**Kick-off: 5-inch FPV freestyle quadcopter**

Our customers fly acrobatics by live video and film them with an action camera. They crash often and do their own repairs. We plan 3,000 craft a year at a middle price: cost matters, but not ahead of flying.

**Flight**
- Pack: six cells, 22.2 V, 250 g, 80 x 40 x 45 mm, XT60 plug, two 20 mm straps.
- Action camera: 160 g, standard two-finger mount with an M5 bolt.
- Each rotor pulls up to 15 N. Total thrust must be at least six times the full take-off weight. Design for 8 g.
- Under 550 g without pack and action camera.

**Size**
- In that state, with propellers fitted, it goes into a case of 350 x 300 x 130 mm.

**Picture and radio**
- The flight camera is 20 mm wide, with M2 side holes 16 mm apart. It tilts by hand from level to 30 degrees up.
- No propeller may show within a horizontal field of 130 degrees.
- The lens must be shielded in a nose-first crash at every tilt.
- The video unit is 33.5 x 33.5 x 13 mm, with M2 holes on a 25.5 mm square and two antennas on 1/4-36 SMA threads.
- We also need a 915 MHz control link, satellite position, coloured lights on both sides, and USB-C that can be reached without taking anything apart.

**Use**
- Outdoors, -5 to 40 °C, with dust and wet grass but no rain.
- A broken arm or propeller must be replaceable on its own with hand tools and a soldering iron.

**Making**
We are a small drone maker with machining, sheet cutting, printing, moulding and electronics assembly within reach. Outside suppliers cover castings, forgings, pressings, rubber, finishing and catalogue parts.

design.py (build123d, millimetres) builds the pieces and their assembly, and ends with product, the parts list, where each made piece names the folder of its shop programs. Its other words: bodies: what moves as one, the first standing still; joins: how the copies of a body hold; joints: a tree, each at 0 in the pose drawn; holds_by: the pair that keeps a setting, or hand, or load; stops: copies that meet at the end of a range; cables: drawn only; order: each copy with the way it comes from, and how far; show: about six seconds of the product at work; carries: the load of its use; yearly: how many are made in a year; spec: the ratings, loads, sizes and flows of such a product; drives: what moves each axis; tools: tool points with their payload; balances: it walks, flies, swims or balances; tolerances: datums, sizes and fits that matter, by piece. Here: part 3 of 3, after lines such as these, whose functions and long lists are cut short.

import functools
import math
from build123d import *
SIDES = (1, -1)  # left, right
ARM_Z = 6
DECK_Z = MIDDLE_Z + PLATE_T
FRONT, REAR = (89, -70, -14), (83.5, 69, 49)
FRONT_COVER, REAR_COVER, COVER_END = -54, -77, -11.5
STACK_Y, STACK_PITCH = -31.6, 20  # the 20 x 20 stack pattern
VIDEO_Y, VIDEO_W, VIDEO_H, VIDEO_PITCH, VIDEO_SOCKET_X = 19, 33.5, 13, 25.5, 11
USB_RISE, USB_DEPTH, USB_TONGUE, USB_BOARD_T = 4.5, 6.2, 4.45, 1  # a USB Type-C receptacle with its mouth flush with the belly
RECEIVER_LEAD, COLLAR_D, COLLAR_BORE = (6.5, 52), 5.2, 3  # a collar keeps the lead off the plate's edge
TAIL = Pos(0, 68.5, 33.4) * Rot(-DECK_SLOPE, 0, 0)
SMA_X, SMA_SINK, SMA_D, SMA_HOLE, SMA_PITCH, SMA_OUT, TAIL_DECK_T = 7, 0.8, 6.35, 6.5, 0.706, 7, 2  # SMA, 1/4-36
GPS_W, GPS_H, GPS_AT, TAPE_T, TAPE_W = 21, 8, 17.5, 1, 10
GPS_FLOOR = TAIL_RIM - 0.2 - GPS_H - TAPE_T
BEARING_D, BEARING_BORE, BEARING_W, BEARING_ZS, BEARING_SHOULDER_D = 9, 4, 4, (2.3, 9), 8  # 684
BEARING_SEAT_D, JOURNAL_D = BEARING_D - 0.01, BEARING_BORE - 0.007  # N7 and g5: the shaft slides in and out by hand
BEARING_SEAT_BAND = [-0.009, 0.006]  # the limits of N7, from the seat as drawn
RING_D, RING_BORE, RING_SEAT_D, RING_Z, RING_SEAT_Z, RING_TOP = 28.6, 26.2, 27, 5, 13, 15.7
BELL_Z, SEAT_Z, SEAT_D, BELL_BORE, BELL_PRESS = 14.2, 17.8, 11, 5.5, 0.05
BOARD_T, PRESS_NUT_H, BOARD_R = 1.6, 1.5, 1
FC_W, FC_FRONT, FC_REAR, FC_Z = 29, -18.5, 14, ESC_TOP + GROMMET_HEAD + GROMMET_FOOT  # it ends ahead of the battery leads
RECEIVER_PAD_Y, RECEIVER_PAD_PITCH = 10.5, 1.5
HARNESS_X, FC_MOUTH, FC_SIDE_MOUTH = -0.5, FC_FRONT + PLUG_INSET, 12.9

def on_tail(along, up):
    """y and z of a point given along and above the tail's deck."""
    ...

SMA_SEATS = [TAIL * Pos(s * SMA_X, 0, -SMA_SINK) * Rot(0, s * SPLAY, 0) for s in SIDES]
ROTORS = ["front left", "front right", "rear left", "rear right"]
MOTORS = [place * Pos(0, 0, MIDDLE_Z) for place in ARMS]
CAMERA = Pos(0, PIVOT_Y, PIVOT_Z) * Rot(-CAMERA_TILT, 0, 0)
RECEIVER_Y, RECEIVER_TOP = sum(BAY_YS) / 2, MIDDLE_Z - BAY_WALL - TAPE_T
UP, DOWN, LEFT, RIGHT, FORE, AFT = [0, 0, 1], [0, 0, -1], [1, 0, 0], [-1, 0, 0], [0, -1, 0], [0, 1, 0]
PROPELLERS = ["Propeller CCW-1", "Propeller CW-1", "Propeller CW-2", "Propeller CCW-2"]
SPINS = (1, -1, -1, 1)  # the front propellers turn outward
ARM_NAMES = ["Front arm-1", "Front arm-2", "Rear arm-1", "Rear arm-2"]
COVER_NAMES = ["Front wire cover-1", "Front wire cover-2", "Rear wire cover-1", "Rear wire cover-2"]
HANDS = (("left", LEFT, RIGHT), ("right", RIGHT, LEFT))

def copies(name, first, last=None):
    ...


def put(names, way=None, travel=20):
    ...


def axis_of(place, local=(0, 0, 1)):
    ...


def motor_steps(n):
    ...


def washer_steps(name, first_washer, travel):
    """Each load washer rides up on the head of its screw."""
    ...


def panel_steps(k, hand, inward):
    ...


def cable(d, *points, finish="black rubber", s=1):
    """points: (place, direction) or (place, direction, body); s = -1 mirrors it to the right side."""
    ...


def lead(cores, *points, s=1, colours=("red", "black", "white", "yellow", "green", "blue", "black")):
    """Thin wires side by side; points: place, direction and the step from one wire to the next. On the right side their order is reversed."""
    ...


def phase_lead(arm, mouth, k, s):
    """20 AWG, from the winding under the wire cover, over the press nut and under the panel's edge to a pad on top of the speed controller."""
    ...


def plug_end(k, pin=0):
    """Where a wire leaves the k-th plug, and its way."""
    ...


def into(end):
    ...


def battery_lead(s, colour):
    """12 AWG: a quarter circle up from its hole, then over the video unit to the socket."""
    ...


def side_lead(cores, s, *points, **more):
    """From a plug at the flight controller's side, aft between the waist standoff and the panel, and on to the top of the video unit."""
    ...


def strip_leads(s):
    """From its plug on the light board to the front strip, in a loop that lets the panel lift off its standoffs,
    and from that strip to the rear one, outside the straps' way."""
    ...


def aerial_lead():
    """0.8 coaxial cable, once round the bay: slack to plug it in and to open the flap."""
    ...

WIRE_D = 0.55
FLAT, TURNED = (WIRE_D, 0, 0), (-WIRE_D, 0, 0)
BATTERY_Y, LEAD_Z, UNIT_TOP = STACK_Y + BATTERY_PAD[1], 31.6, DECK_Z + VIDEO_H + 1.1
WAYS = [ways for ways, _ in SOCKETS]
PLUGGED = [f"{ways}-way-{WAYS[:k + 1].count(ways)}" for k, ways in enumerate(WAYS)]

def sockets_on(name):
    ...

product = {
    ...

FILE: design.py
    # Rails
    #   Pack: 22.2 V (25.2 V full) from the six-cell battery through the XT60 and 12 AWG to the speed controller, with the capacitor and a 26 V
    #     suppressor across it. At their lasting 24 A the motors turn 23,000 rpm on 14 V, so the pack gives 4 x 24 x 14 / 22.2 = 60 A; in bursts 160 A.
    #     The bridges' switches are 40 V, 1.4 milliohm (10 W in all at 24 A, hot), and the converters 36 V or more.
    #     The harness takes 0.9 A on to the flight controller, and that 0.25 A to the light board.
    #   10 V 0.1 A and 3.3 V on the speed controller: gate drivers and the four 8-bit processors.
    #   9 V 1.2 A from the flight controller, on two contacts: video unit, and through it the camera.
    #   5 V 0.3 A, through a diode from its converter or from USB: GPS and receiver. 3.3 V 0.2 A from a 0.6 A regulator: processor, gyro and log memory.
    #   4.5 V 1 A from the light board: four strips of three addressable lamps.
    # Each motor: one channel of the speed controller, three 20 AWG leads; commutated from back-EMF, so no encoder and no brake.
    # GPS with compass: six-way lead, UART and I2C. Receiver: four soldered wires, UART. Video unit: seven-way lead, UART. USB-C: five-way lead.
    # There is no stop button: the radio disarms the motors, loss of link cuts them, and the XT60 isolates the pack.
    # There is no fuse and no propeller guard: the flight controller measures the pack's volts and amperes, and warns the pilot.
    "cables": [
        *[phase_lead(arm, mouth, k, s) for arm, mouth in ((FRONT, FRONT_COVER), (REAR, REAR_COVER)) for s in SIDES for k in range(3)],
        battery_lead(1, "red"), battery_lead(-1, "black"),
        *[cable(0.8, plug_end(0, pin), ((HARNESS_X + pin, STACK_Y - 26.9, FC_Z - 0.25), UP), ((HARNESS_X + pin, STACK_Y - 23.4, FC_Z + 3.05), AFT),
                into(plug_end(1, pin))) for pin in (k - 3.5 for k in range(8))],
        *lead(5, (*plug_end(2), LEFT), ((6, -58, 26.8), (-0.2, -1, -0.1), FLAT), ((4.5, -82.4, 17), DOWN, FLAT), ((4.5, -82.4, ARM_Z + USB_RISE + USB_BOARD_T), DOWN, FLAT)),
        *lead(3, (*plug_end(3, -0.5), LEFT), ((-6, -56.5, 22.8), (0.4, -0.2, -1), (0, -WIRE_D, 0)), (*into(plug_end(6, -0.5)), RIGHT)),
        *side_lead(7, 1, colours=("red", "red", "black", "black", "white", "yellow", "black")),
        *side_lead(6, -1, ((VIDEO_SOCKET_X, 28, UNIT_TOP), AFT, TURNED), ((6.2, 42, UNIT_TOP), (-0.2, 1, 0), TURNED), ((0.5, 57, 26.5), (-0.1, 1, 0), TURNED),
                   ((0, *on_tail(GPS_AT - GPS_W / 2, GPS_FLOOR + 3)), axis_of(TAIL, (0, 1, 0)), TURNED)),
        *lead(4, ((0, STACK_Y + RECEIVER_PAD_Y, FC_Z + BOARD_T + 0.3), (0, 1, 0.1), (RECEIVER_PAD_PITCH, 0, 0)), ((0, -10, 26.8), AFT, FLAT),
              ((5, 2, UNIT_TOP - 0.4), AFT, FLAT), ((5.5, 36, UNIT_TOP - 0.4), AFT, FLAT), ((6.5, 44, 26), (0, 1, -0.6), FLAT),
              ((*RECEIVER_LEAD, DECK_Z + 1), DOWN, FLAT), ((*RECEIVER_LEAD, RECEIVER_TOP), DOWN, FLAT)),
        aerial_lead(),
        cable(1.8, ((CAMERA * Pos(0, 9.5, 15)).position, axis_of(CAMERA, (0, 1, 0)), "camera"), ((-6.5, -73, 25.5), (-1.7, 1, 1.3)),
              ((-10.5, -67, 29.5), (0, 1, 0.5)), ((-6.5, -60.5, 32), (2, 1, 0.4)), ((3.5, -46, 31.5), AFT),  # slack for the camera's whole tilt
              ((-1.5, -23, 31), AFT), ((0, VIDEO_Y - 13.5, UNIT_TOP), AFT)),
        *[cable(1.2, ((3, VIDEO_Y + VIDEO_W / 2, 20), AFT), ((3.6, 53, 17.5), AFT), ((SMA_SEATS[0] * Pos(0, 0, -9)).position, axis_of(SMA_SEATS[0])), s=s) for s in SIDES],
        *strip_leads(1), *strip_leads(-1),
    ],
    "order": [
        {"group": "deck", "steps": [put("Middle plate-1"), put(copies("Press nut", 1, 8), UP, 6), put("Video unit-1", UP, 6), put(copies("Video screw", 1, 4), DOWN, 10)]},
        put("Bottom plate-1"), put("Camera stop-1", UP, 6), put("USB extension-1", UP, 6), put(copies("USB screw", 1, 2), DOWN, 8),
        put("Arm key-1", UP, 6), *[put(name, UP, 10) for name in ARM_NAMES], put("@deck", UP, 10),
        put(copies("Stack screw", 1, 4), DOWN, 35), *washer_steps("Arm screw", 1, 20),
        put(copies("Standoff", 1, 8), UP, 25), *washer_steps("Root screw", 5, 22), put(copies("Frame screw", 5, 6), DOWN),
        put("Receiver bay-1", DOWN), put(copies("Bay screw", 1, 2), DOWN), put("Foam tape-3", DOWN), put("Receiver-1", DOWN),
        {"group": "flap", "steps": [put("Receiver flap-1"), put("Receiver antenna-1", DOWN, 8)]}, put("@flap", DOWN),
        {"group": "nose", "steps": [put(["Camera-1", "Camera glass-1"]), *[put(f"Cheek {hand}-1", out, 8) for hand, out, _ in HANDS],
                                    *[put(f"Camera {name}-{k}", out, 10) for k, (_, out, _) in enumerate(HANDS, 1) for name in ("washer", "screw")],
                                    *[put(f"Cage {hand}-1", out, 10) for hand, out, _ in HANDS]]},
        put("@nose", UP, 40), put(copies("Frame screw", 1, 4), DOWN),
        *[step for n in range(1, 5) for step in motor_steps(n)],
        *[{"put": [name], "path": [axis_of(place, (-3.4, 0, 0)), [0, 0, 25]]} for name, place in zip(COVER_NAMES, MOTORS)],
        # The motor and battery leads are soldered from above, with the speed controller in its place and the flight controller still off
        {"group": "speed controller", "steps": [put("Speed controller-1"), put([*sockets_on("Speed controller-1"), "Capacitor-1"], UP, 12), put(copies("Grommet", 1, 4), UP, 10)]},
        put("@speed controller", UP, 25),
        {"group": "flight controller", "steps": [put("Flight controller-1"), put(sockets_on("Flight controller-1"), UP, 5), put(copies("Grommet", 5, 8), UP, 10)]},
        put("@flight controller", UP), put(copies("Stack nut", 1, 4), UP, 10),
        {"group": "light board", "steps": [put("Light board-1"), put(sockets_on("Light board-1"), UP, 5), put("Foam tape-2", DOWN, 5)]},
        {"put": ["@light board"], "path": [[0, 0, 3], [40, 0, 0]]},
        *[put(f"Plug {copy}", plug_end(k)[1], 3.5 if WAYS[k] > 3 else 12) for k, copy in enumerate(PLUGGED)],
        {"group": "tail", "steps": [put("Tail block-1"), put("Insert-1", LEFT, 6), put("Insert-2", RIGHT, 6),
                                    *[{"put": [f"SMA socket-{k}"], "path": [axis_of(seat, (0, 0, -SMA_OUT - TAIL_DECK_T)), [-0.5 * s, 0, -1], [0, 0, -25]]}
                                      for k, seat, s in zip((1, 2), SMA_SEATS, SIDES)],
                                    *[put(f"SMA nut-{k}", axis_of(seat), 12) for k, seat in enumerate(SMA_SEATS, 1)],
                                    put("Foam tape-1", axis_of(TAIL), 15), {"put": ["GPS-1"], "path": [axis_of(TAIL, (0, 0.3, 0.3)), axis_of(TAIL, (0, 25, 1))]},
                                    put("GPS cap-1", axis_of(TAIL), 15), put("Cap screw-1", LEFT, 8), put("Cap screw-2", RIGHT, 8)]},
        put("@tail", UP, 35),
        *[step for k, (hand, _, inward) in enumerate(HANDS, 1) for step in panel_steps(k, hand, inward)],
        {"group": "lid", "steps": [put("Top plate-1"), put("Battery socket-1", AFT, 15)]},
        put("Nose vent-1", UP, 10), put("@lid", UP, 15), put(copies("Flush screw", 1, 4), UP, 12),
        {"group": "mount", "steps": [put("Action camera mount-1"), put("Mount nut-1", LEFT, 10), put("Mount bolt-1", RIGHT, 25)]},
        put("@mount", UP, 10), put("Socket cover-1", UP, 12), put(copies("Top screw", 1, 4), UP), put(copies("Socket screw", 1, 2), UP),
        put("Dust cap-1", UP, 8), put("Battery pad-1", UP, 10),
        *[put([f"Antenna {name}-{k}" for name in ("nut", "stem", "cap")], axis_of(seat), 12) for k, seat in enumerate(SMA_SEATS, 1)],
        put(PROPELLERS, UP), put(copies("Propeller nut", 1, 4), UP, 10),
    ],
    "show": [{"move": {"camera tilt": -25}, "seconds": 0.7}, {"move": {"camera tilt": 10}, "seconds": 0.8}, {"light": True, "seconds": 0.3},
             {"move": {name: 360 * way for name, way in zip(ROTORS, SPINS)}, "seconds": 1.2},
             {"move": {name: 2880 * way for name, way in zip(ROTORS, SPINS)}, "seconds": 3, "steady": True}],
    "tolerances": {
        "Bell top": {"features": [{"at": [(RING_SEAT_D + BELL_PRESS) / 2, 0, BELL_Z], "size": "js7"}]},
        "Flux ring": {"features": [{"at": [RING_SEAT_D / 2, 0, BELL_Z], "size": "H7"}]},
        "Motor base": {"features": [{"at": [BEARING_SEAT_D / 2, 0, z + BEARING_W / 2], "size": BEARING_SEAT_BAND} for z in BEARING_ZS]},
    },
    "spec": {"grams": 490, "volts": 22.2,
             "loads": [{"on": f"Motor base-{n}", "newtons": 15, "way": UP, "at": list(place.position)} for n, place in enumerate(MOTORS, 1)]},
}
